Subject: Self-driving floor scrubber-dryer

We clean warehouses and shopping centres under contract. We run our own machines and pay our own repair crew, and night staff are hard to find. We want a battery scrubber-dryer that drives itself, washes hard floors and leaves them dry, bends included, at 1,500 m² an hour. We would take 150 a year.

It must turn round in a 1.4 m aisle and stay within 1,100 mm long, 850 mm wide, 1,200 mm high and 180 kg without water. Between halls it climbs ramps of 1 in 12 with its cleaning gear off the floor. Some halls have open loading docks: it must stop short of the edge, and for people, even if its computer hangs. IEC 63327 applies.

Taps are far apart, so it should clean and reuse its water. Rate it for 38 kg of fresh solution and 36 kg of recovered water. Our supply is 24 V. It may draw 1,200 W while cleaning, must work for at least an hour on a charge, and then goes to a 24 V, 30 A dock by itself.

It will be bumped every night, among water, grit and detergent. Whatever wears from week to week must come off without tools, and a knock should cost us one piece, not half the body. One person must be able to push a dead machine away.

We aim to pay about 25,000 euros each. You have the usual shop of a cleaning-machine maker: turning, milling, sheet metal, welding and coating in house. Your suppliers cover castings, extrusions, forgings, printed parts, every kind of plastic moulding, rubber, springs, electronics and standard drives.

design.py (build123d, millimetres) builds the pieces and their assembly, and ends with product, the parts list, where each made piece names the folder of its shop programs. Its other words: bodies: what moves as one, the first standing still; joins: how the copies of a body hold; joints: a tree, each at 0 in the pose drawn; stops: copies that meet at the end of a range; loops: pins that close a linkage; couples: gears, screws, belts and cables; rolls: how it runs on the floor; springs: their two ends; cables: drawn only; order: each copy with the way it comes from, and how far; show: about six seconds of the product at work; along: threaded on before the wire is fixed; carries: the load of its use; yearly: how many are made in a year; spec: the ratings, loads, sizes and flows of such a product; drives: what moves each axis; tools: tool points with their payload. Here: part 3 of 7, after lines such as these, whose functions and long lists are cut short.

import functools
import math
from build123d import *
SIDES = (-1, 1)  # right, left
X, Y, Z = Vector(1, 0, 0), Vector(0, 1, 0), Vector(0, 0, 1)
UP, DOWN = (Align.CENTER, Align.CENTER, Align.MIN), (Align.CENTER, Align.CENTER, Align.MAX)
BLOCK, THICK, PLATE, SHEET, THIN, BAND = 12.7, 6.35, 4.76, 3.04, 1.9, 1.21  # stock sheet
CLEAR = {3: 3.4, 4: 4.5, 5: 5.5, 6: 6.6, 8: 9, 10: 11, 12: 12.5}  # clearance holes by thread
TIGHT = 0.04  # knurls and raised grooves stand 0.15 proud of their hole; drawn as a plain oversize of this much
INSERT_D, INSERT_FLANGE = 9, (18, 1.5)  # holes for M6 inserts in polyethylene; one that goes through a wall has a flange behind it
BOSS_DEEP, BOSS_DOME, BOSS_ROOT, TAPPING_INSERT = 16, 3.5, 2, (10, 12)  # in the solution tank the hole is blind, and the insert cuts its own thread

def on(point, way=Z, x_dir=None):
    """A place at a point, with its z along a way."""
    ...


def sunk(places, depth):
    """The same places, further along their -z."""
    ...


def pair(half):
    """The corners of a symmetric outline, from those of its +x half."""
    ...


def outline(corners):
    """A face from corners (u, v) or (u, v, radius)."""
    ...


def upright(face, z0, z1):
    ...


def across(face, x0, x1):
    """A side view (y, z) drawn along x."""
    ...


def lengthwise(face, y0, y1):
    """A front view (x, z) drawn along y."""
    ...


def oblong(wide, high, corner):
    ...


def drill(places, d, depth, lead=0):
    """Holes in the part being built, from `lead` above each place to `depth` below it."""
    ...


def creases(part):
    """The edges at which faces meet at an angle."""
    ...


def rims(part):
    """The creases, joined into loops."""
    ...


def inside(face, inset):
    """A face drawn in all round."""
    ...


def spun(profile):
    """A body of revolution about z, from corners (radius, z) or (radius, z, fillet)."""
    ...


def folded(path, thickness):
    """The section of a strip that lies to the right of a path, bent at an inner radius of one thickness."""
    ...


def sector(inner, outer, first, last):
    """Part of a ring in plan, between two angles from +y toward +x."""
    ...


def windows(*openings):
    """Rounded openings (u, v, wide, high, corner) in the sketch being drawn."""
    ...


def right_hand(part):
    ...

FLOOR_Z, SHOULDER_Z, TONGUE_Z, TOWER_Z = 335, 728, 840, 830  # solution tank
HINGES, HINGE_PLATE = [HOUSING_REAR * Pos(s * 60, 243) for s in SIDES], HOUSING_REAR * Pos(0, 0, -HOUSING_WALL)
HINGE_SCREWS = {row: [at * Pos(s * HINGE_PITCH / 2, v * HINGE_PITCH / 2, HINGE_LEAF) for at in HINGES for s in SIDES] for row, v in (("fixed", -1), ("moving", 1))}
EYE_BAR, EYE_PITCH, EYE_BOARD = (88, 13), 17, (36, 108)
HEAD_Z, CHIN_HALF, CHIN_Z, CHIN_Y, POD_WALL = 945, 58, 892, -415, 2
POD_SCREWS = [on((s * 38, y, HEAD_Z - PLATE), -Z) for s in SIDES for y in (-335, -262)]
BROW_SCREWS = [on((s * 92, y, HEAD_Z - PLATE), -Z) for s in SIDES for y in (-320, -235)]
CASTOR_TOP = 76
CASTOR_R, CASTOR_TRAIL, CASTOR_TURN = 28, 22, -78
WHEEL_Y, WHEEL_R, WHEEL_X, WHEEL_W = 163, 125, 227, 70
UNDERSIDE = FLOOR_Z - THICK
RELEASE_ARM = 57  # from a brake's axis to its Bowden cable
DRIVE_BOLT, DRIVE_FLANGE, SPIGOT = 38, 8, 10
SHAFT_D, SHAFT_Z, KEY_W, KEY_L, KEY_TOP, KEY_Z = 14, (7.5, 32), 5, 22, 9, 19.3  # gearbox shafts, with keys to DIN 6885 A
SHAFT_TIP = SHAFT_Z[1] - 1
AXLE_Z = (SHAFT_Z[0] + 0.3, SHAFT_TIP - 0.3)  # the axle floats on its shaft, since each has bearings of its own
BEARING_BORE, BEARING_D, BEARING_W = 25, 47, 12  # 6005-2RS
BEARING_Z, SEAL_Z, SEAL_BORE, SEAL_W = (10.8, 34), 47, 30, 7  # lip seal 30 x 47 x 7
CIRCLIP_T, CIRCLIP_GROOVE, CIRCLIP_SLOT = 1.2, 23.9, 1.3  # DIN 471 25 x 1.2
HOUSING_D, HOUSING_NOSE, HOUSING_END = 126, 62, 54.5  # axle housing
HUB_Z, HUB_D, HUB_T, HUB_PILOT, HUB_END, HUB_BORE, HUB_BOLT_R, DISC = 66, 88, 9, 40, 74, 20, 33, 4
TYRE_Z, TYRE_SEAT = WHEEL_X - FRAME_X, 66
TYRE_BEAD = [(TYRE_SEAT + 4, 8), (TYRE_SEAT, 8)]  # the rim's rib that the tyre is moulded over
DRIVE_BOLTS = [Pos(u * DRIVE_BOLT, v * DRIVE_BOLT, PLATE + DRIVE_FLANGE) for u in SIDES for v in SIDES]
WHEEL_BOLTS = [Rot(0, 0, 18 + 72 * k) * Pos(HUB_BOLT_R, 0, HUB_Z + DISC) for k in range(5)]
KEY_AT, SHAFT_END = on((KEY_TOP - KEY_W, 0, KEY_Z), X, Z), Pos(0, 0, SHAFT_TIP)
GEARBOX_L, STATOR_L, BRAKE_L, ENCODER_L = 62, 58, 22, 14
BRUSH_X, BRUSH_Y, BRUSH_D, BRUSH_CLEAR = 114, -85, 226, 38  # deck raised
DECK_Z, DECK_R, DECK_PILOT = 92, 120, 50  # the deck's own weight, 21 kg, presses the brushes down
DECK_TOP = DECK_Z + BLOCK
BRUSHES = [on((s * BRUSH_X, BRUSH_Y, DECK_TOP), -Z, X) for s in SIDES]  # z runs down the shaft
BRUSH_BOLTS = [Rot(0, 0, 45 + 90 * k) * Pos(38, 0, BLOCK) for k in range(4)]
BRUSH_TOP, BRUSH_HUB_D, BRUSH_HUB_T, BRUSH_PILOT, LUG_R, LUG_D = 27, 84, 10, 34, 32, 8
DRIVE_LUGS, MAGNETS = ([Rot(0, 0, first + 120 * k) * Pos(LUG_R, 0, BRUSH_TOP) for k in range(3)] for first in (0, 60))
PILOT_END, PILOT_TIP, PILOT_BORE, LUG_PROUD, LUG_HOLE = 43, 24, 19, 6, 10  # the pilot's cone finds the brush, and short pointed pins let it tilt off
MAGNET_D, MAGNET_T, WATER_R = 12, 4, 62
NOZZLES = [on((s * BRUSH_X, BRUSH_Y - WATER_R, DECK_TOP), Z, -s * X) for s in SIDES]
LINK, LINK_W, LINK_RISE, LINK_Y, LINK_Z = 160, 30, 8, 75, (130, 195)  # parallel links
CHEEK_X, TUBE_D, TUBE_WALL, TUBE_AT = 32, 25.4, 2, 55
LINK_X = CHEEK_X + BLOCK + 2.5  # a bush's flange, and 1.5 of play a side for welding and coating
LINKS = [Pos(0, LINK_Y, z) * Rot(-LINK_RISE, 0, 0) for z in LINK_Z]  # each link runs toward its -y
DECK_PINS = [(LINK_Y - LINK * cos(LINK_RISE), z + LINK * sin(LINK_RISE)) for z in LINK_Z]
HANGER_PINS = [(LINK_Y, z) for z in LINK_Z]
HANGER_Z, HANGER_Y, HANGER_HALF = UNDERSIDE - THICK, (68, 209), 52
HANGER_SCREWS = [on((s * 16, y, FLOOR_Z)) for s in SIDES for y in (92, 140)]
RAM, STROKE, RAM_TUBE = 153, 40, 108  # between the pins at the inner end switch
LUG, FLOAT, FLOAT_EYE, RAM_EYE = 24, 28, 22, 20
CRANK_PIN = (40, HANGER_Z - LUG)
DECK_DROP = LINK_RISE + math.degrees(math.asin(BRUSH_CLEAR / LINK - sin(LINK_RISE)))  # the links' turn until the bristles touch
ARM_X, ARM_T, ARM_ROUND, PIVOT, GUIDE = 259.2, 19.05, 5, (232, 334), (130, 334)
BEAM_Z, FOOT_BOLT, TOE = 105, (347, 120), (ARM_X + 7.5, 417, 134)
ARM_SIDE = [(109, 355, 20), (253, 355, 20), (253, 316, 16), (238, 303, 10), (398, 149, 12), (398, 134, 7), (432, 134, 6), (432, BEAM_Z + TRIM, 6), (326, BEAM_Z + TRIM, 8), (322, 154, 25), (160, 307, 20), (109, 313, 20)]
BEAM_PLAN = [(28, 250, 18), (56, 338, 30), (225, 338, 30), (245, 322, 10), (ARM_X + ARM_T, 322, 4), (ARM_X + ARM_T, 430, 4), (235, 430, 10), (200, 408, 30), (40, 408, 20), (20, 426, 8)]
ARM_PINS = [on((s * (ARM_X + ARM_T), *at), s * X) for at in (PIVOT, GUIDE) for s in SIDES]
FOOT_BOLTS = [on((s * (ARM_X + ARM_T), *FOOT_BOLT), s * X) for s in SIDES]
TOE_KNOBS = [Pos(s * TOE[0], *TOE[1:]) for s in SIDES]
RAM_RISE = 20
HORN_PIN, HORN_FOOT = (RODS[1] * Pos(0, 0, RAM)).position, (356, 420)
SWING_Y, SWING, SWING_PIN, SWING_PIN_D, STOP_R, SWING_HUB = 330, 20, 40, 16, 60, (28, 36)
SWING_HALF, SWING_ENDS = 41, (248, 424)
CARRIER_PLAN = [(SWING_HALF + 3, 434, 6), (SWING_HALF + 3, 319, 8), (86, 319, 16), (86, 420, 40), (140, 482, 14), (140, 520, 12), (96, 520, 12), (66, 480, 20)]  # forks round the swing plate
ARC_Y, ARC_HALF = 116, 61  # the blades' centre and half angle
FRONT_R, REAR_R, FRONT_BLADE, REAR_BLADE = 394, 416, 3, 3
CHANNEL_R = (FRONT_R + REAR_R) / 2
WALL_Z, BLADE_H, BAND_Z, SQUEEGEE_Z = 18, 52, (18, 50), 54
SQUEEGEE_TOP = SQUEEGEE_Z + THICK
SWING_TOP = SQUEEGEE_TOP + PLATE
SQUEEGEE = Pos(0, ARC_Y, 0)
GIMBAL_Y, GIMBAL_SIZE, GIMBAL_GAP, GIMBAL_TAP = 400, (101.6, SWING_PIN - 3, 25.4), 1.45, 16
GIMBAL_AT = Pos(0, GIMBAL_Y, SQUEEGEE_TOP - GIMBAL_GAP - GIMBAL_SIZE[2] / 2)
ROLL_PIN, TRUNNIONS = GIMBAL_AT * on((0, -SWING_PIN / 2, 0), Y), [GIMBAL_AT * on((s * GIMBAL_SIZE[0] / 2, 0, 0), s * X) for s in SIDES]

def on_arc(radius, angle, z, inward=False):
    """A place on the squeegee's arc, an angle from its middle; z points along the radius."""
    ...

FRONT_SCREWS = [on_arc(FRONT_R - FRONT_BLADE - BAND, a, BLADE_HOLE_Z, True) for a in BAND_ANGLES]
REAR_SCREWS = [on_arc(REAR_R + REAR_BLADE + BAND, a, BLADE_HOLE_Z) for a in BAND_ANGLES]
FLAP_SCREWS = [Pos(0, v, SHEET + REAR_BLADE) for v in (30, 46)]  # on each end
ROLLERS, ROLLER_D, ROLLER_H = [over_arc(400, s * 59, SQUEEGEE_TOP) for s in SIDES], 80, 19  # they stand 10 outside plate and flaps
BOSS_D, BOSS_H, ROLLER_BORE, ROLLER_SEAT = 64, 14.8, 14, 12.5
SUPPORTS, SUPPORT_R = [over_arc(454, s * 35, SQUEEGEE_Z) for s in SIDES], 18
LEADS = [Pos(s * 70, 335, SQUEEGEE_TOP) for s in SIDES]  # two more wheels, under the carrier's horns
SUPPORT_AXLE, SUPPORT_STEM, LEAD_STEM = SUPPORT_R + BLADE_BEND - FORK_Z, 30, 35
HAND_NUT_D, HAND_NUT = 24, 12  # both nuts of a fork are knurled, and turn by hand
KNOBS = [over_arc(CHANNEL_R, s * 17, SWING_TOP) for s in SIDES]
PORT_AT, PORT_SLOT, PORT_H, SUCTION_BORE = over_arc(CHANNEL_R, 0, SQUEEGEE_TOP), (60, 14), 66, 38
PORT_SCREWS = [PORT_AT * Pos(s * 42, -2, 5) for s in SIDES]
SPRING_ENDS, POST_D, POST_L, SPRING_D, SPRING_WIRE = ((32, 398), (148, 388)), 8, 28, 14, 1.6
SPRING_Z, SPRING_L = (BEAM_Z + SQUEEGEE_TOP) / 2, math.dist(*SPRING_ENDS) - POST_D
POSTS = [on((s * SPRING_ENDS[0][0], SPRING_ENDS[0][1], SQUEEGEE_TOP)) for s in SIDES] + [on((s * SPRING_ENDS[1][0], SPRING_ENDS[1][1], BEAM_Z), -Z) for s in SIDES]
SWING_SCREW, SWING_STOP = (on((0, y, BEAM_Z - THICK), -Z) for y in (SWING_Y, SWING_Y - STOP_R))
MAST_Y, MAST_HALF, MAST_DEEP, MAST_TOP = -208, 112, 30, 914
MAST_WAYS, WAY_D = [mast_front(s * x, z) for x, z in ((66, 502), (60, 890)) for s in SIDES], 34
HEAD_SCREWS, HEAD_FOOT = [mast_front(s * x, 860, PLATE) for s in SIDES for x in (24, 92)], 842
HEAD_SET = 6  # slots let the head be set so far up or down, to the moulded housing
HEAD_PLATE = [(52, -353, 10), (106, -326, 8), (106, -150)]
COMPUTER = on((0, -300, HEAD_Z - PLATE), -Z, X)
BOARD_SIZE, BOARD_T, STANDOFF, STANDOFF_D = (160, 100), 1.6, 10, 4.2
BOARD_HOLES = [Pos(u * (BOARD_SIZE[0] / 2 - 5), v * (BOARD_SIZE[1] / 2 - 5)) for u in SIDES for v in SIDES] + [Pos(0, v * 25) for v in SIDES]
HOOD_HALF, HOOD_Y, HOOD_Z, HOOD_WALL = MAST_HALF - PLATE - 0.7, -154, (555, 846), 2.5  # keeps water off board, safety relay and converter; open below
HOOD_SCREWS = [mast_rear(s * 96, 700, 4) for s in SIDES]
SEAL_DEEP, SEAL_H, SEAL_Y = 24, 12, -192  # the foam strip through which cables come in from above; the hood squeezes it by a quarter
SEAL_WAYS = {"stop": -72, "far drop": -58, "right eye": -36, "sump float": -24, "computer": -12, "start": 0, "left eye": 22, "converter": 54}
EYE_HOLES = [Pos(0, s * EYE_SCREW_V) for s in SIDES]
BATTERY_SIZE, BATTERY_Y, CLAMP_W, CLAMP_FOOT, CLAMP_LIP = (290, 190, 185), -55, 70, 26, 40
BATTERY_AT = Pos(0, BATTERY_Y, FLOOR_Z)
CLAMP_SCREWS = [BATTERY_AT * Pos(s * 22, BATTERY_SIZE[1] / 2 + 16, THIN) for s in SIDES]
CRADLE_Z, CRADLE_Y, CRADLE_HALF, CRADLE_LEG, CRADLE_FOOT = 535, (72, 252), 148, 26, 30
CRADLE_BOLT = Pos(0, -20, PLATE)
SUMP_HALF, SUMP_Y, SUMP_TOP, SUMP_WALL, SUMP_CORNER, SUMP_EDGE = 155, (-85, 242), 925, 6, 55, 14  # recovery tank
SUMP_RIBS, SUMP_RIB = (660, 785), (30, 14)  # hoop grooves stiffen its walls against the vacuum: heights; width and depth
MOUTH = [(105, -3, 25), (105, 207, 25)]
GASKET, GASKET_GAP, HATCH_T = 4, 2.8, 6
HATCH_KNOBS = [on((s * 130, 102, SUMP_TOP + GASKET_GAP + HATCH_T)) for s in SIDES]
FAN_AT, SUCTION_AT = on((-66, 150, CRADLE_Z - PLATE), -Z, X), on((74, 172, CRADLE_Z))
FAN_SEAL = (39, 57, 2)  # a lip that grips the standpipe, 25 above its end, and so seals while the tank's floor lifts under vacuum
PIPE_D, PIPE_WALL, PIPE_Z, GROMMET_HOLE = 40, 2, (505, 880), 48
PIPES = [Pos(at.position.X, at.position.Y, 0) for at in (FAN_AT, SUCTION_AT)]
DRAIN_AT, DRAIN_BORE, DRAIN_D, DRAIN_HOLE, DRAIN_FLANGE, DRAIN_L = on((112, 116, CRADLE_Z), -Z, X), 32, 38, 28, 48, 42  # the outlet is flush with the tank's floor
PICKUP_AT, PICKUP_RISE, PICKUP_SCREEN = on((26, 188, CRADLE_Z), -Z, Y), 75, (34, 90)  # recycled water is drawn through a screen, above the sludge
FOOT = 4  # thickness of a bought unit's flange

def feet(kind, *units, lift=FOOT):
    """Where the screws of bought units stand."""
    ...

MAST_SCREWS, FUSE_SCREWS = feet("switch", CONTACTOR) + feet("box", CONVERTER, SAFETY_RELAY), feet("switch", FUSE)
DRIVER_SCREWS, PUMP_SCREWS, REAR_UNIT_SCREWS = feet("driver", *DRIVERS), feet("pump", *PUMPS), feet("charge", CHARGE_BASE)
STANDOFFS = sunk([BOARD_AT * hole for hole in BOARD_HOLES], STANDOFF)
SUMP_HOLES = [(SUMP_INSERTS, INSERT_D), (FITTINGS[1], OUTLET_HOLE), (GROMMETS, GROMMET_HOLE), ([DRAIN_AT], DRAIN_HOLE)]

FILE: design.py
def make_mast():
    with BuildPart() as mast:
        add(upright(folded([(MAST_HALF, MAST_Y + MAST_DEEP), (MAST_HALF, MAST_Y), (-MAST_HALF, MAST_Y), (-MAST_HALF, MAST_Y + MAST_DEEP)], PLATE), FLOOR_Z, MAST_TOP))
        drill(MAST_WAYS, WAY_D, PLATE)
        drill(HEAD_SCREWS, 5, 10)
        drill(MAST_SCREWS + DRIVER_SCREWS + HOOD_SCREWS, 4, 10)
        drill(STANDOFFS, STANDOFF_D, 0, PLATE)
    return mast.part

def make_electrics_hood():
    """Lies on the mast's web, between its flanges; the lip of its sloping roof presses on the cable seal."""
    web, (foot, top), lip = MAST_Y + PLATE, HOOD_Z, MAST_Y + PLATE + 0.75 * SEAL_DEEP
    side = [(web, foot), (HOOD_Y, foot), (HOOD_Y, top - 28, 6), (lip + HOOD_WALL, top - 4), (lip + HOOD_WALL, top), (lip, top), (lip, top - SEAL_H), (web, top - SEAL_H)]
    room = [(web, foot), (HOOD_Y - HOOD_WALL, foot), (HOOD_Y - HOOD_WALL, top - 29, 4), (lip + 6, top - SEAL_H), (web, top - SEAL_H)]
    with BuildPart() as hood:
        add(across(outline(side), -HOOD_HALF, HOOD_HALF))
        add(across(outline(room), HOOD_WALL - HOOD_HALF, HOOD_HALF - HOOD_WALL), mode=Mode.SUBTRACT)
        with Locations(*sunk(HOOD_SCREWS, FOOT)):  # screw wells
            Cylinder(9, HOOD_Y - web, align=UP)
        drill(HOOD_SCREWS, 13, 0, HOOD_Y - web)
        drill(HOOD_SCREWS, CLEAR[4], FOOT)
        add(upright(outline(pair([(HOOD_HALF, web, PLATE), (HOOD_HALF, HOOD_Y, 3)])), foot, top), mode=Mode.INTERSECT)
    return hood.part


def make_cable_seal():
    """Slit from its free edge to each cable."""
    with BuildPart() as seal:
        with BuildSketch(Plane.XY.offset(HOOD_Z[1] - SEAL_H)):
            add(outline(pair([(MAST_HALF - PLATE, MAST_Y + PLATE, PLATE), (MAST_HALF - PLATE, MAST_Y + PLATE + SEAL_DEEP)])))
            with Locations(*[(x, SEAL_Y) for x in SEAL_WAYS.values()]):
                Circle(2, mode=Mode.SUBTRACT)
                Rectangle(0.6, SEAL_DEEP, align=(Align.CENTER, Align.MIN), mode=Mode.SUBTRACT)
        extrude(amount=SEAL_H)
    return seal.part


def make_head_plate():
    with BuildPart() as plate:
        add(across(folded([(-360, HEAD_Z), (MAST_Y, HEAD_Z), (MAST_Y, HEAD_FOOT)], PLATE), -110, 110))
        with BuildSketch(Plane.XY.offset(HEAD_FOOT)):
            add(outline(pair(HEAD_PLATE)))
            windows((0, -241, 116, 20, 9))
        extrude(amount=HEAD_Z - HEAD_FOOT, mode=Mode.INTERSECT)
        with BuildSketch(Plane.XZ.offset(-MAST_Y)):
            for places, d in ((HEAD_SCREWS, CLEAR[5]), (MAST_WAYS[2:], WAY_D + 6)):
                with Locations(*[(at.position.X, at.position.Z) for at in places]):
                    SlotCenterToCenter(2 * HEAD_SET, d, rotation=90)
        extrude(amount=PLATE, mode=Mode.SUBTRACT)
        drill(POD_SCREWS + BROW_SCREWS, CLEAR[4], PLATE)
        drill(feet("computer", COMPUTER), 4, 10)
    return plate.part


def make_cradle():
    """The seat of a stool behind the battery: the recovery tank stands on it, and the fan hangs under it."""
    (front, rear), ear = CRADLE_Y, CRADLE_HALF - CRADLE_LEG
    with BuildPart() as cradle:
        with BuildSketch(Plane.XY.offset(CRADLE_Z)):
            add(outline(pair([(ear, front + 14, 4), (ear, front), (CRADLE_HALF, front), (CRADLE_HALF, rear), (ear, rear), (ear, rear - 14, 4)])))
            with Locations(*[(at.position.X, at.position.Y) for at in PIPES]):
                Circle(FAN_SEAL[1] / 2 + 0.5, mode=Mode.SUBTRACT)
            for at, radius in ((DRAIN_AT, DRAIN_FLANGE / 2 + 2), (PICKUP_AT, 16)):  # the straight fittings lift out through these
                with Locations((at.position.X, at.position.Y)):
                    Circle(radius, mode=Mode.SUBTRACT)
        extrude(amount=PLATE, dir=-Z)
        drill(feet("fan", FAN_AT), 4, 10)
    return cradle.part


def make_cradle_leg():
    with BuildPart() as leg:
        add(across(folded([(-CRADLE_FOOT, PLATE), (0, PLATE), (0, CRADLE_Z - PLATE - FLOOR_Z)], PLATE), -CRADLE_LEG / 2, CRADLE_LEG / 2))
        drill([CRADLE_BOLT], CLEAR[6], PLATE)
    return leg.part


def make_battery_stop():
    """Stands beside the battery, with its inner face at y = 0."""
    with BuildPart() as stop:
        add(lengthwise(outline(pair([(40, 0), (40, 25, 6)])), 0, PLATE))
    return stop.part


def make_battery_clamp():
    """Drawn behind the battery, whose middle is the origin."""
    side, top, sole = BATTERY_SIZE[1] / 2 + THIN, BATTERY_SIZE[2] + GASKET_GAP + THIN, THIN
    with BuildPart() as clamp:
        add(across(folded([(side - CLAMP_LIP, top), (side, top), (side, sole), (side + CLAMP_FOOT, sole)], THIN), -CLAMP_W / 2, CLAMP_W / 2))
        drill([BATTERY_AT.inverse() * at for at in CLAMP_SCREWS], CLEAR[6], THIN)
    return clamp.part


def make_clamp_pad():
    with BuildPart() as pad:
        Box(CLAMP_W, CLAMP_LIP - 10, GASKET, align=UP)
    return pad.part


def make_hinge_plate():
    """Backs the housing's rear wall from its floor up to the lid's hinges; drawn on that wall's axes."""
    with BuildPart() as plate:
        with BuildSketch():
            add(outline(pair([(90, v, 8) for v in (116, 235)])))
            windows((0, 172, 120, 64, 16))
        extrude(amount=-THICK)
        drill([HINGE_PLATE.inverse() * at for at in HINGE_SCREWS["fixed"]], 6, 20)
    return plate.part


# ---------------------------------------------------------------- traction
def keyway(start, end):
    """Cuts the bore for a gearbox shaft and its key, in the part being built."""
    drill([Pos(0, 0, end)], SHAFT_D + 0.02, end - start)
    with Locations((0, 0, start)):
        Box(KEY_TOP + 0.3, KEY_W + 0.02, end - start, align=(Align.MIN, Align.CENTER, Align.MIN), mode=Mode.SUBTRACT)


def make_axle_housing():
    seat, rib, flange = BEARING_D / 2, BEARING_D / 2 - 3, PLATE + DRIVE_FLANGE
    with BuildPart() as housing:
        add(spun([(seat + 0.6, PLATE), (HOUSING_D / 2 - 0.6, PLATE), (HOUSING_D / 2, PLATE + 0.6), (HOUSING_D / 2, flange - 0.6), (HOUSING_D / 2 - 0.6, flange), (HOUSING_NOSE / 2, flange, 3),
                  (HOUSING_NOSE / 2, HOUSING_END - 1), (HOUSING_NOSE / 2 - 1, HOUSING_END), (seat + 0.5, HOUSING_END), (seat, HOUSING_END - 0.5), (seat, BEARING_Z[1]), (rib, BEARING_Z[1]),
                  (rib, BEARING_Z[0] + BEARING_W), (seat, BEARING_Z[0] + BEARING_W), (seat, PLATE + 0.6)]))
        drill(DRIVE_BOLTS, CLEAR[6], DRIVE_FLANGE)
    return housing.part


def make_axle():
    seat, shoulder, groove = BEARING_BORE / 2 + 0.005, BEARING_Z[1] + BEARING_W, BEARING_Z[0] - CIRCLIP_SLOT
    with BuildPart() as axle:
        add(spun([(0, AXLE_Z[0]), (seat - 0.3, AXLE_Z[0]), (seat, AXLE_Z[0] + 0.3), (seat, groove), (CIRCLIP_GROOVE / 2, groove), (CIRCLIP_GROOVE / 2, BEARING_Z[0]), (seat, BEARING_Z[0]),
                  (seat, shoulder), (SEAL_BORE / 2 - 0.5, shoulder), (SEAL_BORE / 2, shoulder + 1), (SEAL_BORE / 2, HUB_Z - HUB_T, 2), (HUB_D / 2 - 0.6, HUB_Z - HUB_T), (HUB_D / 2, HUB_Z - HUB_T + 0.6),
                  (HUB_D / 2, HUB_Z - 0.6), (HUB_D / 2 - 0.6, HUB_Z), (HUB_PILOT / 2, HUB_Z), (HUB_PILOT / 2, HUB_END - 1), (HUB_PILOT / 2 - 1, HUB_END), (0, HUB_END)]))
        drill([Pos(0, 0, HUB_END)], HUB_BORE, HUB_END - AXLE_Z[1])
        keyway(*AXLE_Z)
        drill(WHEEL_BOLTS, 8, DISC + HUB_T)
    return axle.part


# ---------------------------------------------------------------- brush deck and its lift
def link_pins(pins, x):
    """Places on the outer side of both cheeks."""
    return [on((s * x, *pin), s * X) for pin in pins for s in SIDES]


def make_deck_plate():
    with BuildPart() as plate:
        with BuildSketch(Plane.XY.offset(DECK_Z)):
            with Locations((0, BRUSH_Y)):
                SlotCenterToCenter(2 * BRUSH_X, 2 * DECK_R)
        extrude(amount=BLOCK)
        drill(BRUSHES, DECK_PILOT + 0.4, 0, BLOCK)
        drill([at * bolt for at in BRUSHES for bolt in BRUSH_BOLTS], CLEAR[6], BLOCK)
        drill(NOZZLES, 10, BLOCK)
    return plate.part


def make_deck_tower():
    y, top = DECK_PINS[1][0], DECK_PINS[1][1] + 16
    with BuildPart() as tower:
        add(across(outline([(y - 45, DECK_TOP), (y + 35, DECK_TOP), (y + 16, DECK_TOP + 30, 20), (y + 16, top, 14), (y - 16, top, 14)]), 0, BLOCK))
        drill([on((BLOCK, *pin), X) for pin in DECK_PINS], 8, BLOCK)
    return tower.part


def make_link():
    with BuildPart() as link:
        with BuildSketch(Plane.YZ):
            with Locations((-LINK / 2, 0)):
                SlotCenterToCenter(LINK, LINK_W)
            with Locations((-TUBE_AT, 0)):
                Circle(TUBE_D / 2 + 7)
            with Locations((0, 0), (-LINK, 0)):
                Circle(12 / 2, mode=Mode.SUBTRACT)  # seats of the bushes
            with Locations((-TUBE_AT, 0)):
                Circle(5, mode=Mode.SUBTRACT)  # vents the tube
        extrude(amount=THICK)
    return link.part


def make_link_tube():
    with BuildPart() as tube:
        with BuildSketch(Plane.YZ):
            Circle(TUBE_D / 2)
            Circle(TUBE_D / 2 - TUBE_WALL, mode=Mode.SUBTRACT)
        extrude(amount=LINK_X, both=True)
    return tube.part


def float_eye(pin, way):
    """Adds an eye to the sketch being drawn, with a slot that runs from the pin along a way, so that the tool can follow the floor."""
    with Locations(Pos(*pin) * Rot(0, 0, way) * Pos(FLOAT / 2, 0)):
        SlotCenterToCenter(FLOAT, FLOAT_EYE)
        SlotCenterToCenter(FLOAT, 6.3, mode=Mode.SUBTRACT)


def make_crank():
    _, y, z = (LINKS[1] * Pos(0, -TUBE_AT)).position
    with BuildPart() as crank:
        with BuildSketch(Plane.YZ):
            with Locations((y, z)):
                Circle(TUBE_D / 2 + 9)
            add(outline([(y - 21, z), (y + 21, z), (CRANK_PIN[0] + 10, CRANK_PIN[1]), (CRANK_PIN[0] - FLOAT - 9, CRANK_PIN[1] + 6)]))
            with Locations((y, z)):
                Circle(TUBE_D / 2 + 0.15, mode=Mode.SUBTRACT)
            float_eye(CRANK_PIN, 180 - DECK_DROP)
        extrude(amount=THICK / 2, both=True)
    return crank.part


def make_hanger_plate():
    with BuildPart() as plate:
        add(upright(outline(pair([(HANGER_HALF, HANGER_Y[0], 6), (HANGER_HALF, 150, 10), (18, HANGER_Y[1], 10)])), HANGER_Z, UNDERSIDE))
        drill(HANGER_SCREWS, 6, 15)
    return plate.part


def make_hanger_cheek():
    foot = LINK_Z[0] - 17
    with BuildPart() as cheek:
        add(across(outline([(HANGER_Y[0] + 7, HANGER_Z), (142, HANGER_Z), (LINK_Y + 17, 215, 40), (LINK_Y + 17, foot, 15), (LINK_Y - 17, foot, 15), (LINK_Y - 17, 230, 40)]), 0, BLOCK))
        drill([on((BLOCK, *pin), X) for pin in HANGER_PINS], 8, BLOCK)
    return cheek.part


def make_brush_hub():
    back, rim, pilot = BRUSH_TOP - BRUSH_HUB_T, BRUSH_HUB_D / 2, BRUSH_PILOT / 2
    with BuildPart() as hub:
        add(spun([(0, SHAFT_Z[0]), (17, SHAFT_Z[0]), (18, SHAFT_Z[0] + 1), (18, back, 2), (rim - 0.6, back), (rim, back + 0.6), (rim, BRUSH_TOP - 0.6), (rim - 0.6, BRUSH_TOP),
                  (pilot, BRUSH_TOP), (pilot, BRUSH_TOP + 3), (PILOT_TIP / 2, PILOT_END), (0, PILOT_END)]))
        drill([Pos(0, 0, PILOT_END)], PILOT_BORE, PILOT_END - SHAFT_Z[1])
        keyway(*SHAFT_Z)
        drill(DRIVE_LUGS, LUG_D, BRUSH_HUB_T)
        drill(MAGNETS, MAGNET_D + 0.1, MAGNET_T)
    return hub.part


# ---------------------------------------------------------------- squeegee and its lift
@functools.cache
def make_lift_arm_left():
    with BuildPart() as arm:
        add(across(outline(ARM_SIDE), ARM_X, ARM_X + ARM_T))
        fillet(arm.faces().sort_by(Axis.X)[-1].edges(), ARM_ROUND)
        drill([*ARM_PINS[1::2], FOOT_BOLTS[1]], 8.2, ARM_T)
        drill(TOE_KNOBS[1:], CLEAR[6], TOE[2] - BEAM_Z)
    return arm.part


def make_lift_arm_right():
    return right_hand(make_lift_arm_left())


def make_beam():
    with BuildPart() as beam:
        add(upright(outline(pair(BEAM_PLAN)), BEAM_Z - THICK, BEAM_Z))
        drill([SWING_SCREW, SWING_STOP], 12.2, THICK)
        drill(POSTS[2:], POST_D + 0.2, 0, THICK)
        drill(TOE_KNOBS, 6, 40)
    return beam.part


def make_beam_tab():
    y, z = FOOT_BOLT
    with BuildPart() as tab:
        add(across(outline([(y - 20, BEAM_Z), (y + 30, BEAM_Z), (y + 14, z + 15, 10), (y - 16, z + 15, 10)]), 0, BLOCK))
        drill([on((BLOCK, y, z), X)], 8, BLOCK)
    return tab.part


def make_horn():
    _, y, z = HORN_PIN
    with BuildPart() as horn:
        with BuildSketch(Plane.YZ):
            add(outline([(HORN_FOOT[0], BEAM_Z), (HORN_FOOT[1], BEAM_Z), (y + 10, z), (y - FLOAT - 4, z - 14), (y - 18, z - 60, 60)]))
            float_eye((y, z), 180 + RAM_RISE)
        extrude(amount=THICK / 2, both=True)
    return horn.part


def make_swing_plate():
    with BuildPart() as plate:
        with BuildSketch(Plane.XY.offset(SQUEEGEE_TOP)):
            add(outline(pair([(SWING_HALF, SWING_ENDS[0], 20), (SWING_HALF, SWING_ENDS[1], 4)])))
            with Locations((0, SWING_Y)):
                Circle(SWING_HUB[0] / 2 + 0.1, mode=Mode.SUBTRACT)
            SlotArc(CenterArc((0, SWING_Y), STOP_R, -90 - SWING + 0.2, 2 * SWING - 0.4), SWING_PIN_D + 0.4, mode=Mode.SUBTRACT)
        extrude(amount=PLATE)
        drill(POSTS[:2], POST_D + 0.2, 0, PLATE)
    return plate.part


def gimbal_lug(bore, foot):
    """A lug that hangs under a plate, round a pin of the gimbal at the origin."""
    with BuildSketch() as lug:
        add(outline(pair([(15, -15, 14), (foot / 2, GIMBAL_SIZE[2] / 2 + GIMBAL_GAP)])))
        Circle(bore / 2, mode=Mode.SUBTRACT)
    return lug.sketch.face()


def make_roll_lug():
    with BuildPart() as lug:
        add(lengthwise(gimbal_lug(12, 60), -BLOCK, 0))
    return lug.part


def make_gimbal_block():
    with BuildPart() as block:
        Box(*GIMBAL_SIZE)
        drill([GIMBAL_AT.inverse() * ROLL_PIN], SWING_PIN_D + 2, 0, SWING_PIN)  # seat of the bushes
        ends = [GIMBAL_AT.inverse() * at for at in TRUNNIONS]
        drill(ends, 8, GIMBAL_TAP)
        drill(ends, 6.8, GIMBAL_TAP + 4)
    return block.part


def make_carrier_lug():
    with BuildPart() as lug:
        add(across(gimbal_lug(12, 50), 0, THICK))
    return lug.part


def make_carrier_plate():
    with BuildPart() as plate:
        with BuildSketch(Plane.XY.offset(SQUEEGEE_TOP)):
            add(outline(pair(CARRIER_PLAN)))
            with Locations(*[(at.position.X, at.position.Y + ARC_Y) for at in KNOBS]):  # open to the rear: the squeegee slides in, and pulls out if it snags
                add(outline(pair([(CLEAR[6] / 2, 0), (CLEAR[6] / 2, 8), (9, 18)])), mode=Mode.SUBTRACT)
        extrude(amount=PLATE)
        drill(LEADS, 8.2, 0, PLATE)
        drill([SQUEEGEE * at for at in KNOBS], CLEAR[6], PLATE)
    return plate.part


def make_swing_hub():
    """Stands on the swing plate at z = 0."""
    spigot, collar = (d / 2 for d in SWING_HUB)
    low, high = BEAM_Z - THICK - SWING_PIN + 1.1 - SWING_TOP, BEAM_Z - THICK - 1.1 - SWING_TOP
    seat = SWING_PIN_D / 2 + 1  # of the bushes
    with BuildPart() as hub:
        add(spun([(seat + 0.3, low), (spigot - 0.5, low), (spigot, low + 0.5), (spigot, 0), (collar, 0), (collar, high - 1), (collar - 1, high), (seat + 0.3, high), (seat, high - 0.3), (seat, low + 0.3)]))
    return hub.part


def make_spring_post():
    groove, r = SPRING_Z - SQUEEGEE_TOP, POST_D / 2
    with BuildPart() as post:
        add(spun([(0, 0), (r - 0.5, 0), (r, 0.5), (r, groove - 1), (r - 1, groove - 1), (r - 1, groove + 1), (r, groove + 1), (r, POST_L - 0.5), (r - 0.5, POST_L), (0, POST_L)]))
    return post.part


def make_centring_spring():
    with BuildPart() as spring:
        add(spun([(r, z) for r, z in ((SPRING_D / 2 - SPRING_WIRE, 0), (SPRING_D / 2, 0), (SPRING_D / 2, SPRING_L), (SPRING_D / 2 - SPRING_WIRE, SPRING_L))]))
    return spring.part


def make_squeegee_plate():
    flat = lambda places: [(at.position.X, at.position.Y) for at in places]
    with BuildPart() as plate:
        with BuildSketch(Plane.XY.offset(SQUEEGEE_Z)):
            add(sector(FRONT_R - 8, REAR_R + 9, -ARC_HALF, ARC_HALF))
            with Locations(*flat(ROLLERS)):
                Circle(BOSS_D / 2)
            for x, y in flat(SUPPORTS):
                with Locations((0.96 * x, 0.96 * y)):
                    SlotCenterToCenter(0.08 * math.hypot(x, y), 34, rotation=math.degrees(math.atan2(y, x)))
            windows((0, CHANNEL_R - 0.5, *PORT_SLOT, 6))
        extrude(amount=THICK)
        drill(ROLLERS + KNOBS, 6, 12)
        drill(PORT_SCREWS, 5, 12)
        drill(SUPPORTS, 8.2, 0, THICK)
    return plate.part


def arc_strip(inner, thickness, z0, z1, holes, d, short=0):
    """A strip along the squeegee's arc, with a hole at each of the screws."""
    with BuildPart() as strip:
        add(upright(sector(inner, inner + thickness, short - ARC_HALF, ARC_HALF - short), z0, z1))
        drill(holes, d, 12, 1)
    return strip.part


def make_front_wall():
    return arc_strip(FRONT_R, PLATE, WALL_Z, SQUEEGEE_Z, FRONT_SCREWS, 5)


def make_rear_wall():
    return arc_strip(REAR_R - PLATE, PLATE, WALL_Z, SQUEEGEE_Z, REAR_SCREWS, 5)


def make_front_band():
    return arc_strip(FRONT_R - FRONT_BLADE - BAND, BAND, *BAND_Z, FRONT_SCREWS, CLEAR[6], 0.5)


def make_rear_band():
    return arc_strip(REAR_R + REAR_BLADE, BAND, *BAND_Z, REAR_SCREWS, CLEAR[6], 0.5)


def make_front_blade():
    with BuildPart() as blade:
        add(arc_strip(FRONT_R - FRONT_BLADE, FRONT_BLADE, 0, BLADE_H, FRONT_SCREWS, CLEAR[6]))
        with Locations(*[on_arc(FRONT_R, a, z) for a in range(-35, 36, 10) for z in (0, BLADE_H)]):  # notches let the water in
            Box(14, 5, 10, mode=Mode.SUBTRACT)
    return blade.part


def make_rear_blade():
    return arc_strip(REAR_R, REAR_BLADE, 0, BLADE_H, REAR_SCREWS, CLEAR[6])


def make_end_plate():
    half = (REAR_R - FRONT_R) / 2
    with BuildPart() as plate:
        add(upright(outline(pair([(half, WALL_Z), (half, SQUEEGEE_Z)])), 0, SHEET))
        drill(FLAP_SCREWS, 5, 10)
    return plate.part


def make_end_flap():
    half = (REAR_R - FRONT_R) / 2 + REAR_BLADE + 2
    with BuildPart() as flap:
        add(upright(outline(pair([(half, 0, 3), (half, BLADE_H, 5)])), SHEET, SHEET + REAR_BLADE))
        drill(FLAP_SCREWS, CLEAR[6], REAR_BLADE)
    return flap.part


def make_roller_boss():
    r, pin, top = BOSS_D / 2, ROLLER_BORE / 2 - 0.05, BOSS_H + ROLLER_SEAT + 0.3
    with BuildPart() as boss:
        add(spun([(0, 0), (r, 0), (r, BOSS_H - 2), (r - 1, BOSS_H - 1), (14, BOSS_H - 1), (13, BOSS_H), (pin, BOSS_H), (pin, top - 0.5), (pin - 0.5, top), (0, top)]))
        drill([Pos(0, 0, top)], CLEAR[6], top)
    return boss.part


def make_suction_port():
    wide, deep = PORT_SLOT
    with BuildPart() as port:
        with BuildSketch():
            with Locations((0, -1)):
                RectangleRounded(104, 28, 10)
        extrude(amount=5)
        for wall, mode in ((2.5, Mode.ADD), (0, Mode.SUBTRACT)):
            with BuildSketch(Plane.XY.offset(5)) as foot:
                RectangleRounded(wide + 2 * wall, deep + 2 * wall, 6 + wall)
            with BuildSketch(Plane.XY.offset(36)) as neck:
                RectangleRounded(SUCTION_BORE - 7 + 2 * wall, SUCTION_BORE - 7 + 2 * wall, SUCTION_BORE / 2 - 4 + wall)
            loft(ruled=True, mode=mode)
        with Locations((0, 0, 36)):
            add(spun([(SUCTION_BORE / 2 - 3.5, 0), (SUCTION_BORE / 2, 0), (SUCTION_BORE / 2, PORT_H - 38), (SUCTION_BORE / 2 - 1, PORT_H - 36), (SUCTION_BORE / 2 - 3.5, PORT_H - 36)]))
        extrude(foot.sketch, amount=-5, mode=Mode.SUBTRACT)
        drill([PORT_AT.inverse() * at for at in PORT_SCREWS], CLEAR[5], 5)
    return port.part


# ---------------------------------------------------------------- recovery tank and boards
@functools.cache
def recovery_tank_body(inset=0):
    wall, (wide, deep) = outline(pair([(SUMP_HALF, y, SUMP_CORNER) for y in SUMP_Y])), SUMP_RIB
    with BuildPart() as body:
        add(upright(inside(wall, inset), CRADLE_Z + inset, SUMP_TOP - inset))
        fillet(creases(body.part), SUMP_EDGE - inset)
        add([upright((inside(wall, -1) - inside(wall, deep + inset)).face(), z - wide / 2 - inset, z + wide / 2 + inset) for z in SUMP_RIBS], mode=Mode.SUBTRACT)
        for rim in rims(body.part):
            fillet(rim.edges(), 9 - inset if rim.bounding_box().max.X > SUMP_HALF - inset - 1 else 4 + inset)
    return body.part


def make_recovery_tank():
    with BuildPart() as tank:
        add(recovery_tank_body())
        add(recovery_tank_body(SUMP_WALL), mode=Mode.SUBTRACT)
        add(upright(outline(pair(MOUTH)), SUMP_TOP - 10, SUMP_TOP), mode=Mode.SUBTRACT)
        for places, d in SUMP_HOLES:
            drill(places, d, SUMP_WALL + 2)
    return tank.part


def make_tank_gasket():
    with BuildPart() as gasket:
        add(upright(inside(outline(pair(MOUTH)), -15), 0, GASKET))
        add(upright(inside(outline(pair(MOUTH)), -2), 0, GASKET), mode=Mode.SUBTRACT)
    return gasket.part


def make_fan_seal():
    with BuildPart() as seal:
        with BuildSketch():
            Circle(FAN_SEAL[1] / 2)
            Circle(FAN_SEAL[0] / 2, mode=Mode.SUBTRACT)
        extrude(amount=FAN_SEAL[2])
    return seal.part


def make_tank_cover():
    with BuildPart() as cover:
        add(upright(outline(pair([(143, MOUTH[0][1] - 17, 50), (143, MOUTH[1][1] + 17, 50)])), 0, HATCH_T))
        drill([Pos(at.position.X, at.position.Y, HATCH_T) for at in HATCH_KNOBS], CLEAR[6], HATCH_T)
    return cover.part


def make_standpipe():
    with BuildPart() as pipe:
        with BuildSketch(Plane.XY.offset(PIPE_Z[0])):
            Circle(PIPE_D / 2)
            Circle(PIPE_D / 2 - PIPE_WALL, mode=Mode.SUBTRACT)
        extrude(amount=PIPE_Z[1] - PIPE_Z[0])
    return pipe.part


def make_debris_basket():
    """Sits on the suction standpipe, whose top is the origin; a hood turns the jet down into it."""
    rim, floor, hood, wall = outline([(-74, -100, 12), (25, -100, 12), (25, 26, 22), (-74, 26, 12)]), -55, 34, 2
    with BuildPart() as basket:
        add(upright(rim, floor, hood))
        add(upright(inside(rim, wall), floor + wall, hood - wall), mode=Mode.SUBTRACT)
        add(upright(inside(rim, wall) & outline([(-80, -110), (30, -110), (30, -32), (-80, -32)]), 0, hood), mode=Mode.SUBTRACT)
        add(spun([(0, floor), (PIPE_D / 2 + 3.5, floor), (PIPE_D / 2 + 3.5, wall), (0, wall)]))
        drill([Pos()], PIPE_D + 0.5, -floor)
        drill([Pos(0, 0, wall)], PIPE_D - 2 * PIPE_WALL, wall)
        with Locations(*[(x, -62, floor) for x in range(-62, 16, 7)]):
            Box(2.5, 56, 3 * wall, mode=Mode.SUBTRACT)
    return basket.part


def bare_board(size, holes, d):
    with BuildPart() as board:
        Box(*size, BOARD_T, align=UP)
        drill(holes, d, 0, BOARD_T)
    return board.part


def make_control_board():
    return bare_board(BOARD_SIZE, BOARD_HOLES, 3.2)


def make_eye_board():
    return bare_board(EYE_BOARD, EYE_HOLES, 3.2)


# ---------------------------------------------------------------- standard parts
CAP_HEAD, BUTTON_HEAD = {3: (5.5, 2.5), 4: (7, 3), 5: (8.5, 4), 6: (10, 5), 8: (13, 6)}, {4: (7.6, 2.2, 2.5), 5: (9.5, 2.75, 3), 6: (10.5, 3.3, 4), 8: (14, 4.4, 5)}
PAN_HEAD, NUT = {2.9: (5.5, 2.4), 4.2: (8, 3.5), 5.5: (10.4, 4.56)}, {5: (8, 4.7), 8: (13, 6.8), 10: (16, 8.4), 12: (18, 10.8)}


def hexagon(across_flats, z0, z1, mode=Mode.ADD):
    with BuildSketch(Plane.XY.offset(z0)) as flats:
        RegularPolygon(across_flats / 2, 6, major_radius=False)
    extrude(flats.sketch, amount=z1 - z0, mode=mode)


def shank(d, length):
    return [(0, -length), (d / 2 - 0.6, -length), (d / 2, 0.6 - length), (d / 2, 0)]


def make_cap_screw(d, length):
    head, key = CAP_HEAD[d]
    with BuildPart() as screw:
        add(spun([*shank(d, length), (head / 2, 0), (head / 2, 0.9 * d), (0.45 * head, d), (0, d)]))
        hexagon(key, 0.45 * d, d, Mode.SUBTRACT)
    return screw.part


def make_button_screw(d, length):
    head, high, key = BUTTON_HEAD[d]
    with BuildPart() as screw:
        add(spun([*shank(d, length), (head / 2, 0), (head / 2, 0.3 * high), (0.3 * head, high, 0.25 * head), (0, high)]))
        hexagon(key, 0.4 * high, high, Mode.SUBTRACT)
    return screw.part

def make_tapping_screw(d, length):
    head, high = PAN_HEAD[d]
    with BuildPart() as screw:
        add(spun([(0, -length), (0.1 * d, -length), (d / 2, 0.8 * d - length), (d / 2, 0), (head / 2, 0), (head / 2, high, 0.5 * high), (0, high)]))
        with Locations(Pos(0, 0, high), Pos(0, 0, high) * Rot(0, 0, 90)):
            Box(0.5 * head, 0.12 * head, 0.55 * high, align=DOWN, mode=Mode.SUBTRACT)
    return screw.part


def make_hex_bolt(d, length):
    with BuildPart() as bolt:
        add(spun([*shank(d, length), (0, 0)]))
        hexagon(NUT[d][0], 0, 5.3)
    return bolt.part


def make_nut(d, collar=0, thin=False):
    """With a collar, a nylon-insert nut."""
    flats, high = NUT[d][0], d / 2 if thin else NUT[d][1]
    with BuildPart() as nut:
        hexagon(flats, 0, high)
        add(spun([(0, 0), (flats / 2, 0), (0.6 * flats, 0.08 * flats), (0.6 * flats, high - 0.08 * flats), (flats / 2, high), (0, high)]), mode=Mode.INTERSECT)
        if collar:
            add(spun([(0, high), (0.47 * flats, high), (0.4 * flats, high + collar), (0, high + collar)]))
        drill([Pos(0, 0, high + collar)], d, high + collar)
    return nut.part


def make_ring(bore, outside, length):
    """A washer, sleeve, standoff or bearing ring."""
    with BuildPart() as ring:
        Cylinder(outside / 2, length, align=UP)
        Cylinder(bore / 2, length, align=UP, mode=Mode.SUBTRACT)
    return ring.part


def make_pin(d, length, lead):
    with BuildPart() as pin:
        Cylinder(d / 2, length, align=UP)
        chamfer(pin.edges().filter_by(GeomType.CIRCLE), lead)
    return pin.part


def make_shoulder_screw(d, length):
    thread, stem, head, high, key = {6: (5, 9.5, 10, 4.5, 3), 10: (8, 13, 16, 7, 5), 16: (12, 18, 24, 10, 8)}[d]
    with BuildPart() as screw:
        add(spun([*shank(thread, stem), (d / 2 - 0.01, 0), (d / 2 - 0.01, length), (head / 2, length), (head / 2, length + high - 0.5), (head / 2 - 0.5, length + high), (0, length + high)]))
        hexagon(key, length + 0.4 * high, length + high, Mode.SUBTRACT)
    return screw.part


def make_flanged_bush(bore, length):
    with BuildPart() as bush:
        add(spun([(bore / 2 + 0.03, 1 - length), (bore / 2 + 0.6, 1 - length), (bore / 2 + 1, 1.8 - length), (bore / 2 + 1, 0), (bore / 2 + 4, 0), (bore / 2 + 4, 1), (bore / 2 + 0.03, 1)]))
    return bush.part


def make_tapping_insert():
    r, length = TAPPING_INSERT[0] / 2, TAPPING_INSERT[1]
    with BuildPart() as insert:
        add(spun([(0, 0), (r, 0), (r, 1.5 - length), (r - 0.75, -length), (0, -length)]))
        drill([Pos()], 6, length)
    return insert.part


def make_flanged_insert(grip, length, closed):
    """Pressed through a wall from behind; the work bears on its nose, and its flange on the wall."""
    r, (flange, thick) = INSERT_D / 2 + TIGHT, INSERT_FLANGE
    with BuildPart() as insert:
        add(spun([(0, 0), (r - 0.5, 0), (r, -0.5), (r, -grip), (flange / 2, -grip), (flange / 2, -grip - thick), (r, -grip - thick), (r, -length), (0, -length)]))
        drill([Pos()], 6, length - thick * closed)
    return insert.part


def make_thumb_screw(length, shoulder=0):
    """M5, knurled; a shoulder of 6 stops it on the wall, and so limits the squeeze on the rubber."""
    neck = [(2.5, -shoulder), (3, -shoulder), (3, 0)] if shoulder else [(2.5, 0)]
    with BuildPart() as screw:
        add(spun([*shank(5, length)[:3], *neck, (7, 0), (7, 4.4), (6.4, 5), (0, 5)]))
        with Locations(*[Rot(0, 0, 30 * k) * Pos(7.4, 0) for k in range(12)]):
            Cylinder(0.9, 5, align=UP, mode=Mode.SUBTRACT)
    return screw.part


def make_drive_pin():
    r = LUG_D / 2 + TIGHT
    with BuildPart() as pin:
        add(spun([(0, -BRUSH_HUB_T), (r - 0.8, -BRUSH_HUB_T), (r, 0.8 - BRUSH_HUB_T), (r, 2.5), (1.5, LUG_PROUD), (0, LUG_PROUD)]))
    return pin.part


def make_key():
    with BuildPart() as key:
        with BuildSketch():
            SlotOverall(KEY_L, KEY_W)
        extrude(amount=KEY_W)
    return key.part


def make_circlip():
    inner = CIRCLIP_GROOVE / 2
    with BuildPart() as ring:
        with BuildSketch():
            with Locations((0, 0.6)):
                Circle(inner + 2.4)
            with Locations((-4.1, -inner - 1.5), (4.1, -inner - 1.5)):
                RectangleRounded(4, 5, 1)
                Circle(1, mode=Mode.SUBTRACT)
            Circle(inner, mode=Mode.SUBTRACT)
            Rectangle(4.2, 2 * inner, align=(Align.CENTER, Align.MAX), mode=Mode.SUBTRACT)
        extrude(amount=CIRCLIP_T)
    return ring.part


def make_shaft_seal():
    r, out = SEAL_BORE / 2, BEARING_D / 2
    with BuildPart() as seal:
        add(spun([(r + 1.5, 0), (out - 0.6, 0), (out, 0.7), (out, SEAL_W - 0.7), (out - 0.6, SEAL_W), (out - 2.2, SEAL_W), (out - 2.2, 2), (r + 2.2, 2), (r + 2.4, 6.4), (r + 1.4, 6.4), (r, 5), (r + 1.4, 2)]))
    return seal.part


def make_hand_nut(high):
    """M8, knurled."""
    with BuildPart() as nut:
        add(make_ring(8, HAND_NUT_D, high))
        with Locations(*[Rot(0, 0, 22.5 * k) * Pos(HAND_NUT_D / 2 + 0.5, 0) for k in range(16)]):
            Cylinder(1.2, high, align=UP, mode=Mode.SUBTRACT)
    return nut.part


def make_star_knob(stud):
    with BuildPart() as knob:
        with BuildSketch(Plane.XY.offset(10)) as star:
            Circle(16)
            with PolarLocations(18, 7):
                Circle(4.8, mode=Mode.SUBTRACT)
            fillet(star.vertices(), 2)
        extrude(amount=11)
        add(spun([(0, 0), (17, 0), (17, 16), (9, 21, 12), (0, 21)]), mode=Mode.INTERSECT)
        add(spun([*shank(6, stud), (6, 0), (6, 10), (0, 10)]))
    return knob.part


# ---------------------------------------------------------------- bought drives; z runs out along the shaft
def gear_room():
    """The room for planet carrier and shafts in a gearbox."""
    return spun([(0, -GEARBOX_L), (6.05, -GEARBOX_L), (6.05, 6 - GEARBOX_L), (30, 6 - GEARBOX_L), (30, -14), (10.03, -14), (10.03, 12), (0, 12)])


def make_traction_gearbox():
    with BuildPart() as gearbox:
        with BuildSketch():
            RectangleRounded(92, 92, 8)
        extrude(amount=-13)
        Cylinder(40, GEARBOX_L, align=DOWN)
        add(spun([(20, 0), (BEARING_D / 2 - 0.03, 0), (BEARING_D / 2 - 0.03, SPIGOT - 0.5), (BEARING_D / 2 - 0.5, SPIGOT), (20, SPIGOT)]))
        add(gear_room(), mode=Mode.SUBTRACT)
        drill(DRIVE_BOLTS, 6, 30)
    return gearbox.part


def make_brush_gearbox():
    with BuildPart() as gearbox:
        add(spun([(0, -GEARBOX_L), (40, -GEARBOX_L), (40, -18), (45, -16), (45, 0), (DECK_PILOT / 2, 0), (DECK_PILOT / 2, 3.5), (DECK_PILOT / 2 - 0.5, 4), (0, 4)]))
        add(gear_room(), mode=Mode.SUBTRACT)
        drill(BRUSH_BOLTS, 6, BLOCK + 14)
    return gearbox.part


def make_gearbox_output():
    with BuildPart() as output:
        add(spun([(0, -40), (29, -40), (29, -14.2), (10, -14.2), (10, SHAFT_Z[0]), (SHAFT_D / 2, SHAFT_Z[0]), (SHAFT_D / 2, SHAFT_TIP - 0.5), (SHAFT_D / 2 - 0.5, SHAFT_TIP), (0, SHAFT_TIP)]))
        add(KEY_AT * make_key(), mode=Mode.SUBTRACT)
        drill([SHAFT_END], 6, 16)
    return output.part


def make_stator():
    front, back = -GEARBOX_L, -GEARBOX_L - STATOR_L
    with BuildPart() as stator:
        add(spun([(6.05, front), (38, front), (38, back + 2), (36, back), (6.05, back), (6.05, back + 6), (19.5, back + 6), (19.5, front - 6), (6.05, front - 6)]))
    return stator.part


def make_rotor(braked):
    front, back = -GEARBOX_L - 6.2, -GEARBOX_L - STATOR_L + 6.2
    with BuildPart() as rotor:
        add(spun([(0, -40.5), (6, -40.5), (6, front), (19, front), (19, back), (6, back), (6, back - 6), (0, back - 6)]))
        if braked:
            add(spun([(0, back), (6, back), (6, back - 15), (25, back - 15), (25, back - 19), (6, back - 19), (6, back - 35), (0, back - 35)]))
    return rotor.part


def make_brake():
    front = -GEARBOX_L - STATOR_L
    with BuildPart() as brake:
        add(spun([(6.05, front), (35, front), (35, front - BRAKE_L), (6.05, front - BRAKE_L), (6.05, front - 13.1), (26, front - 13.1), (26, front - 8.5), (6.05, front - 8.5)]))
        for z in (front - 4, front - BRAKE_L):
            add(upright(outline(pair([(6, 30), (6, RELEASE_ARM + 6, 5)])), z, z + 4))
    return brake.part


def make_encoder():
    front = -GEARBOX_L - STATOR_L - BRAKE_L
    with BuildPart() as encoder:
        add(spun([(6.05, front), (23, front), (23, front - ENCODER_L, 3), (0, front - ENCODER_L), (0, front - 8), (6.05, front - 8)]))
    return encoder.part


def make_release_guide():
    with BuildPart() as guide:
        add(flanged_case("release", 30, 60, 24))
        drill([on((0, 30, 14), Y)], 8.1, 50)
    return guide.part


def make_release_handle():
    """Pulled toward +y, it draws two Bowden cables, and latches."""
    with BuildPart() as handle:
        with Locations(on((0, -20, 14), Y, X)):
            Cylinder(4, 76, align=UP)
        add(lengthwise(Pos(0, 14) * oblong(64, 16, 7), 54, 68))
    return handle.part


def actuator_eye(z, floor):
    """Slots the end of the part being built for a lug, and drills it for the pin."""
    with Locations((0, 0, z)):
        Box(2 * RAM_EYE, THICK + 0.4, 2 * floor, mode=Mode.SUBTRACT)
        Cylinder(6.05 / 2, 2 * RAM_EYE, rotation=(90, 0, 0), mode=Mode.SUBTRACT)


def make_actuator_case():
    with BuildPart() as case:
        with Locations((0, 0, -9)):
            Box(RAM_EYE - 2, RAM_EYE, 27, align=UP)
        actuator_eye(0, 16)
        with BuildSketch(Plane.XY.offset(17)):
            with Locations((-18, 0)):
                SlotCenterToCenter(36, 37)
        extrude(amount=24)
        add(spun([(0, 41), (15, 41), (15, RAM_TUBE), (0, RAM_TUBE)]))
        with Locations((-36, 0, 0)):
            add(spun([(0, 41), (17, 41), (17, 98, 4), (0, 98)]))
        drill([Pos(0, 0, RAM_TUBE)], 18.1, RAM_TUBE - 40)
    return case.part


def make_actuator_rod():
    """Its fork is deep enough for the whole of a slotted eye."""
    with BuildPart() as rod:
        add(spun([(0, 41), (9, 41), (9, RAM_TUBE + 1), (0, RAM_TUBE + 1)]))
        with Locations((0, 0, RAM_TUBE)):
            Box(RAM_EYE - 4, RAM_EYE, RAM + 8 - RAM_TUBE, align=UP)
        actuator_eye(RAM, FLOAT + FLOAT_EYE / 2 + 2)
    return rod.part


def make_keeper_ring():
    with BuildPart() as ring:
        with Locations((0, 0, BRUSH_TOP)):
            add(make_ring(BRUSH_PILOT + 8, BRUSH_HUB_D, 1.5))
        drill(DRIVE_LUGS, LUG_HOLE, 0, 2)
    return ring.part


def make_brush():
    r, foot = BRUSH_D / 2, DECK_TOP - BRUSH_CLEAR
    with BuildPart() as brush:
        add(spun([(BRUSH_PILOT / 2 + 0.3, BRUSH_TOP + 1), (BRUSH_PILOT / 2 + 1.3, BRUSH_TOP), (WATER_R - 9, BRUSH_TOP), (WATER_R - 6, BRUSH_TOP + 6), (WATER_R + 6, BRUSH_TOP + 6), (WATER_R + 9, BRUSH_TOP), (r - 7, BRUSH_TOP, 3), (r - 7, BRUSH_TOP + 16),
                  (r, foot), (WATER_R + 7, foot), (WATER_R + 9, BRUSH_TOP + 16), (BRUSH_PILOT / 2 + 0.3, BRUSH_TOP + 16)]))
        drill(DRIVE_LUGS, LUG_HOLE, 0, LUG_PROUD + 3)
        add(make_keeper_ring(), mode=Mode.SUBTRACT)
        drill([Rot(0, 0, 45 * k) * Pos(WATER_R, 0, BRUSH_TOP) for k in range(8)], 9, 0, 20)
    return brush.part


# ---------------------------------------------------------------- bought wheels
def make_tyre():
    half = WHEEL_W / 2
    side = [*TYRE_BEAD, (TYRE_SEAT, half - 4), (TYRE_SEAT + 4, half - 1), (94, half), (95, half - 1.5), (98, half - 1.5), (99, half), (WHEEL_R - 3, half - 2, 9), (WHEEL_R, 9), (WHEEL_R - 4, 8), (WHEEL_R - 4, 5), (WHEEL_R, 4)]
    with BuildPart() as tyre:
        add(spun([(r, TYRE_Z + s * z, *corner) for s in SIDES for r, z, *corner in side[::s]]))
        with Locations(*[Rot(0, 0, 15 * k + 3.75 * s) * Pos(WHEEL_R, 0, TYRE_Z + s * (half - 10)) * Rot(20, 0, 0) for k in range(24) for s in SIDES]):
            Box(14, 6, 27, mode=Mode.SUBTRACT)
    return tyre.part


def make_wheel_rim():
    inner, outer, face = TYRE_Z - WHEEL_W / 2 + 4, TYRE_Z + WHEEL_W / 2 - 3, HUB_Z + DISC
    bead = [(r, TYRE_Z + s * z) for s in SIDES for r, z in TYRE_BEAD[::s]]
    with BuildPart() as rim:
        add(spun([(HUB_PILOT / 2 + 0.1, HUB_Z), (47, HUB_Z), (52, HUB_Z + 8), (TYRE_SEAT - 4, HUB_Z + 8), (TYRE_SEAT - 4, inner), (TYRE_SEAT, inner), *bead, (TYRE_SEAT, outer, 2), (TYRE_SEAT - 6, outer, 2),
                  (55, face + 9, 4), (50, face + 8), (45, face), (HUB_PILOT / 2 + 0.1, face)]))
        drill(WHEEL_BOLTS, CLEAR[8], DISC)
    return rim.part


def make_hub_cap():
    with BuildPart() as cap:
        add(spun([(HUB_BORE / 2 - 2, -10), (HUB_BORE / 2 - 0.5, -10), (HUB_BORE / 2 + 0.3, -9), (HUB_BORE / 2 + 0.3, 0), (17, 0), (15, 13, 4), (0, 14), (0, 10), (HUB_BORE / 2 - 2, 10)]))
    return cap.part


def make_castor_head():
    with BuildPart() as head:
        add(spun([(0, -10), (9, -10), (9, -8.1), (6, -8.1), (6, -4), (18, -4), (18, 0, 2), (5, 0), (5, 19.4), (4.4, 20), (0, 20)]))
    return head.part


def fork(top, trail, axle_z, gap, reach):
    """Adds two legs and an axle to the part being built; the wheel trails toward +x."""
    side = outline([(-reach, top), (reach, top), (trail + 7, axle_z + 4, 8), (trail + 5, axle_z - 7, 4), (trail - 6, axle_z - 7, 4), (-0.8 * reach, top - 0.3 * (top - axle_z), 6)])
    add([lengthwise(side, s * gap / 2, s * (gap / 2 + 2)) for s in SIDES])
    with Locations(on((trail, 0, axle_z), Y)):
        Cylinder(3, gap + 4)
        with Locations(*[(0, 0, s * (gap / 2 + 3)) for s in SIDES]):
            Cylinder(5, 2)


def make_castor_fork():
    with BuildPart() as swivel:
        add(spun([(6.05, -4.05), (19, -4.05, 2), (19, -12), (16, -12), (16, -8), (6.05, -8)]))
        fork(-9, CASTOR_TRAIL, CASTOR_R - CASTOR_TOP, 24, 17)
    return swivel.part


def make_small_wheel(radius, width):
    """On an axle of 6, along z."""
    side = [(3.05, width / 2), (0.3 * radius, width / 2), (0.35 * radius, width / 2 - 2.5), (0.58 * radius, width / 2 - 2.5), (0.62 * radius, width / 2 - 1), (radius, width / 2 - 1, 0.28 * width)]
    with BuildPart() as wheel:
        add(spun([(r, s * z, *corner) for s in SIDES for r, z, *corner in side[::-s]]))
    return wheel.part


def make_support_fork(length):
    with BuildPart() as support:
        with Locations((0, 0, -3)):
            Box(22, 19, 3, align=UP)
        add(spun([(0, 0), (4, 0), (4, length - 0.6), (3.4, length), (0, length)]))
        fork(-1, 0, SUPPORT_AXLE, 15, 11)
    return support.part
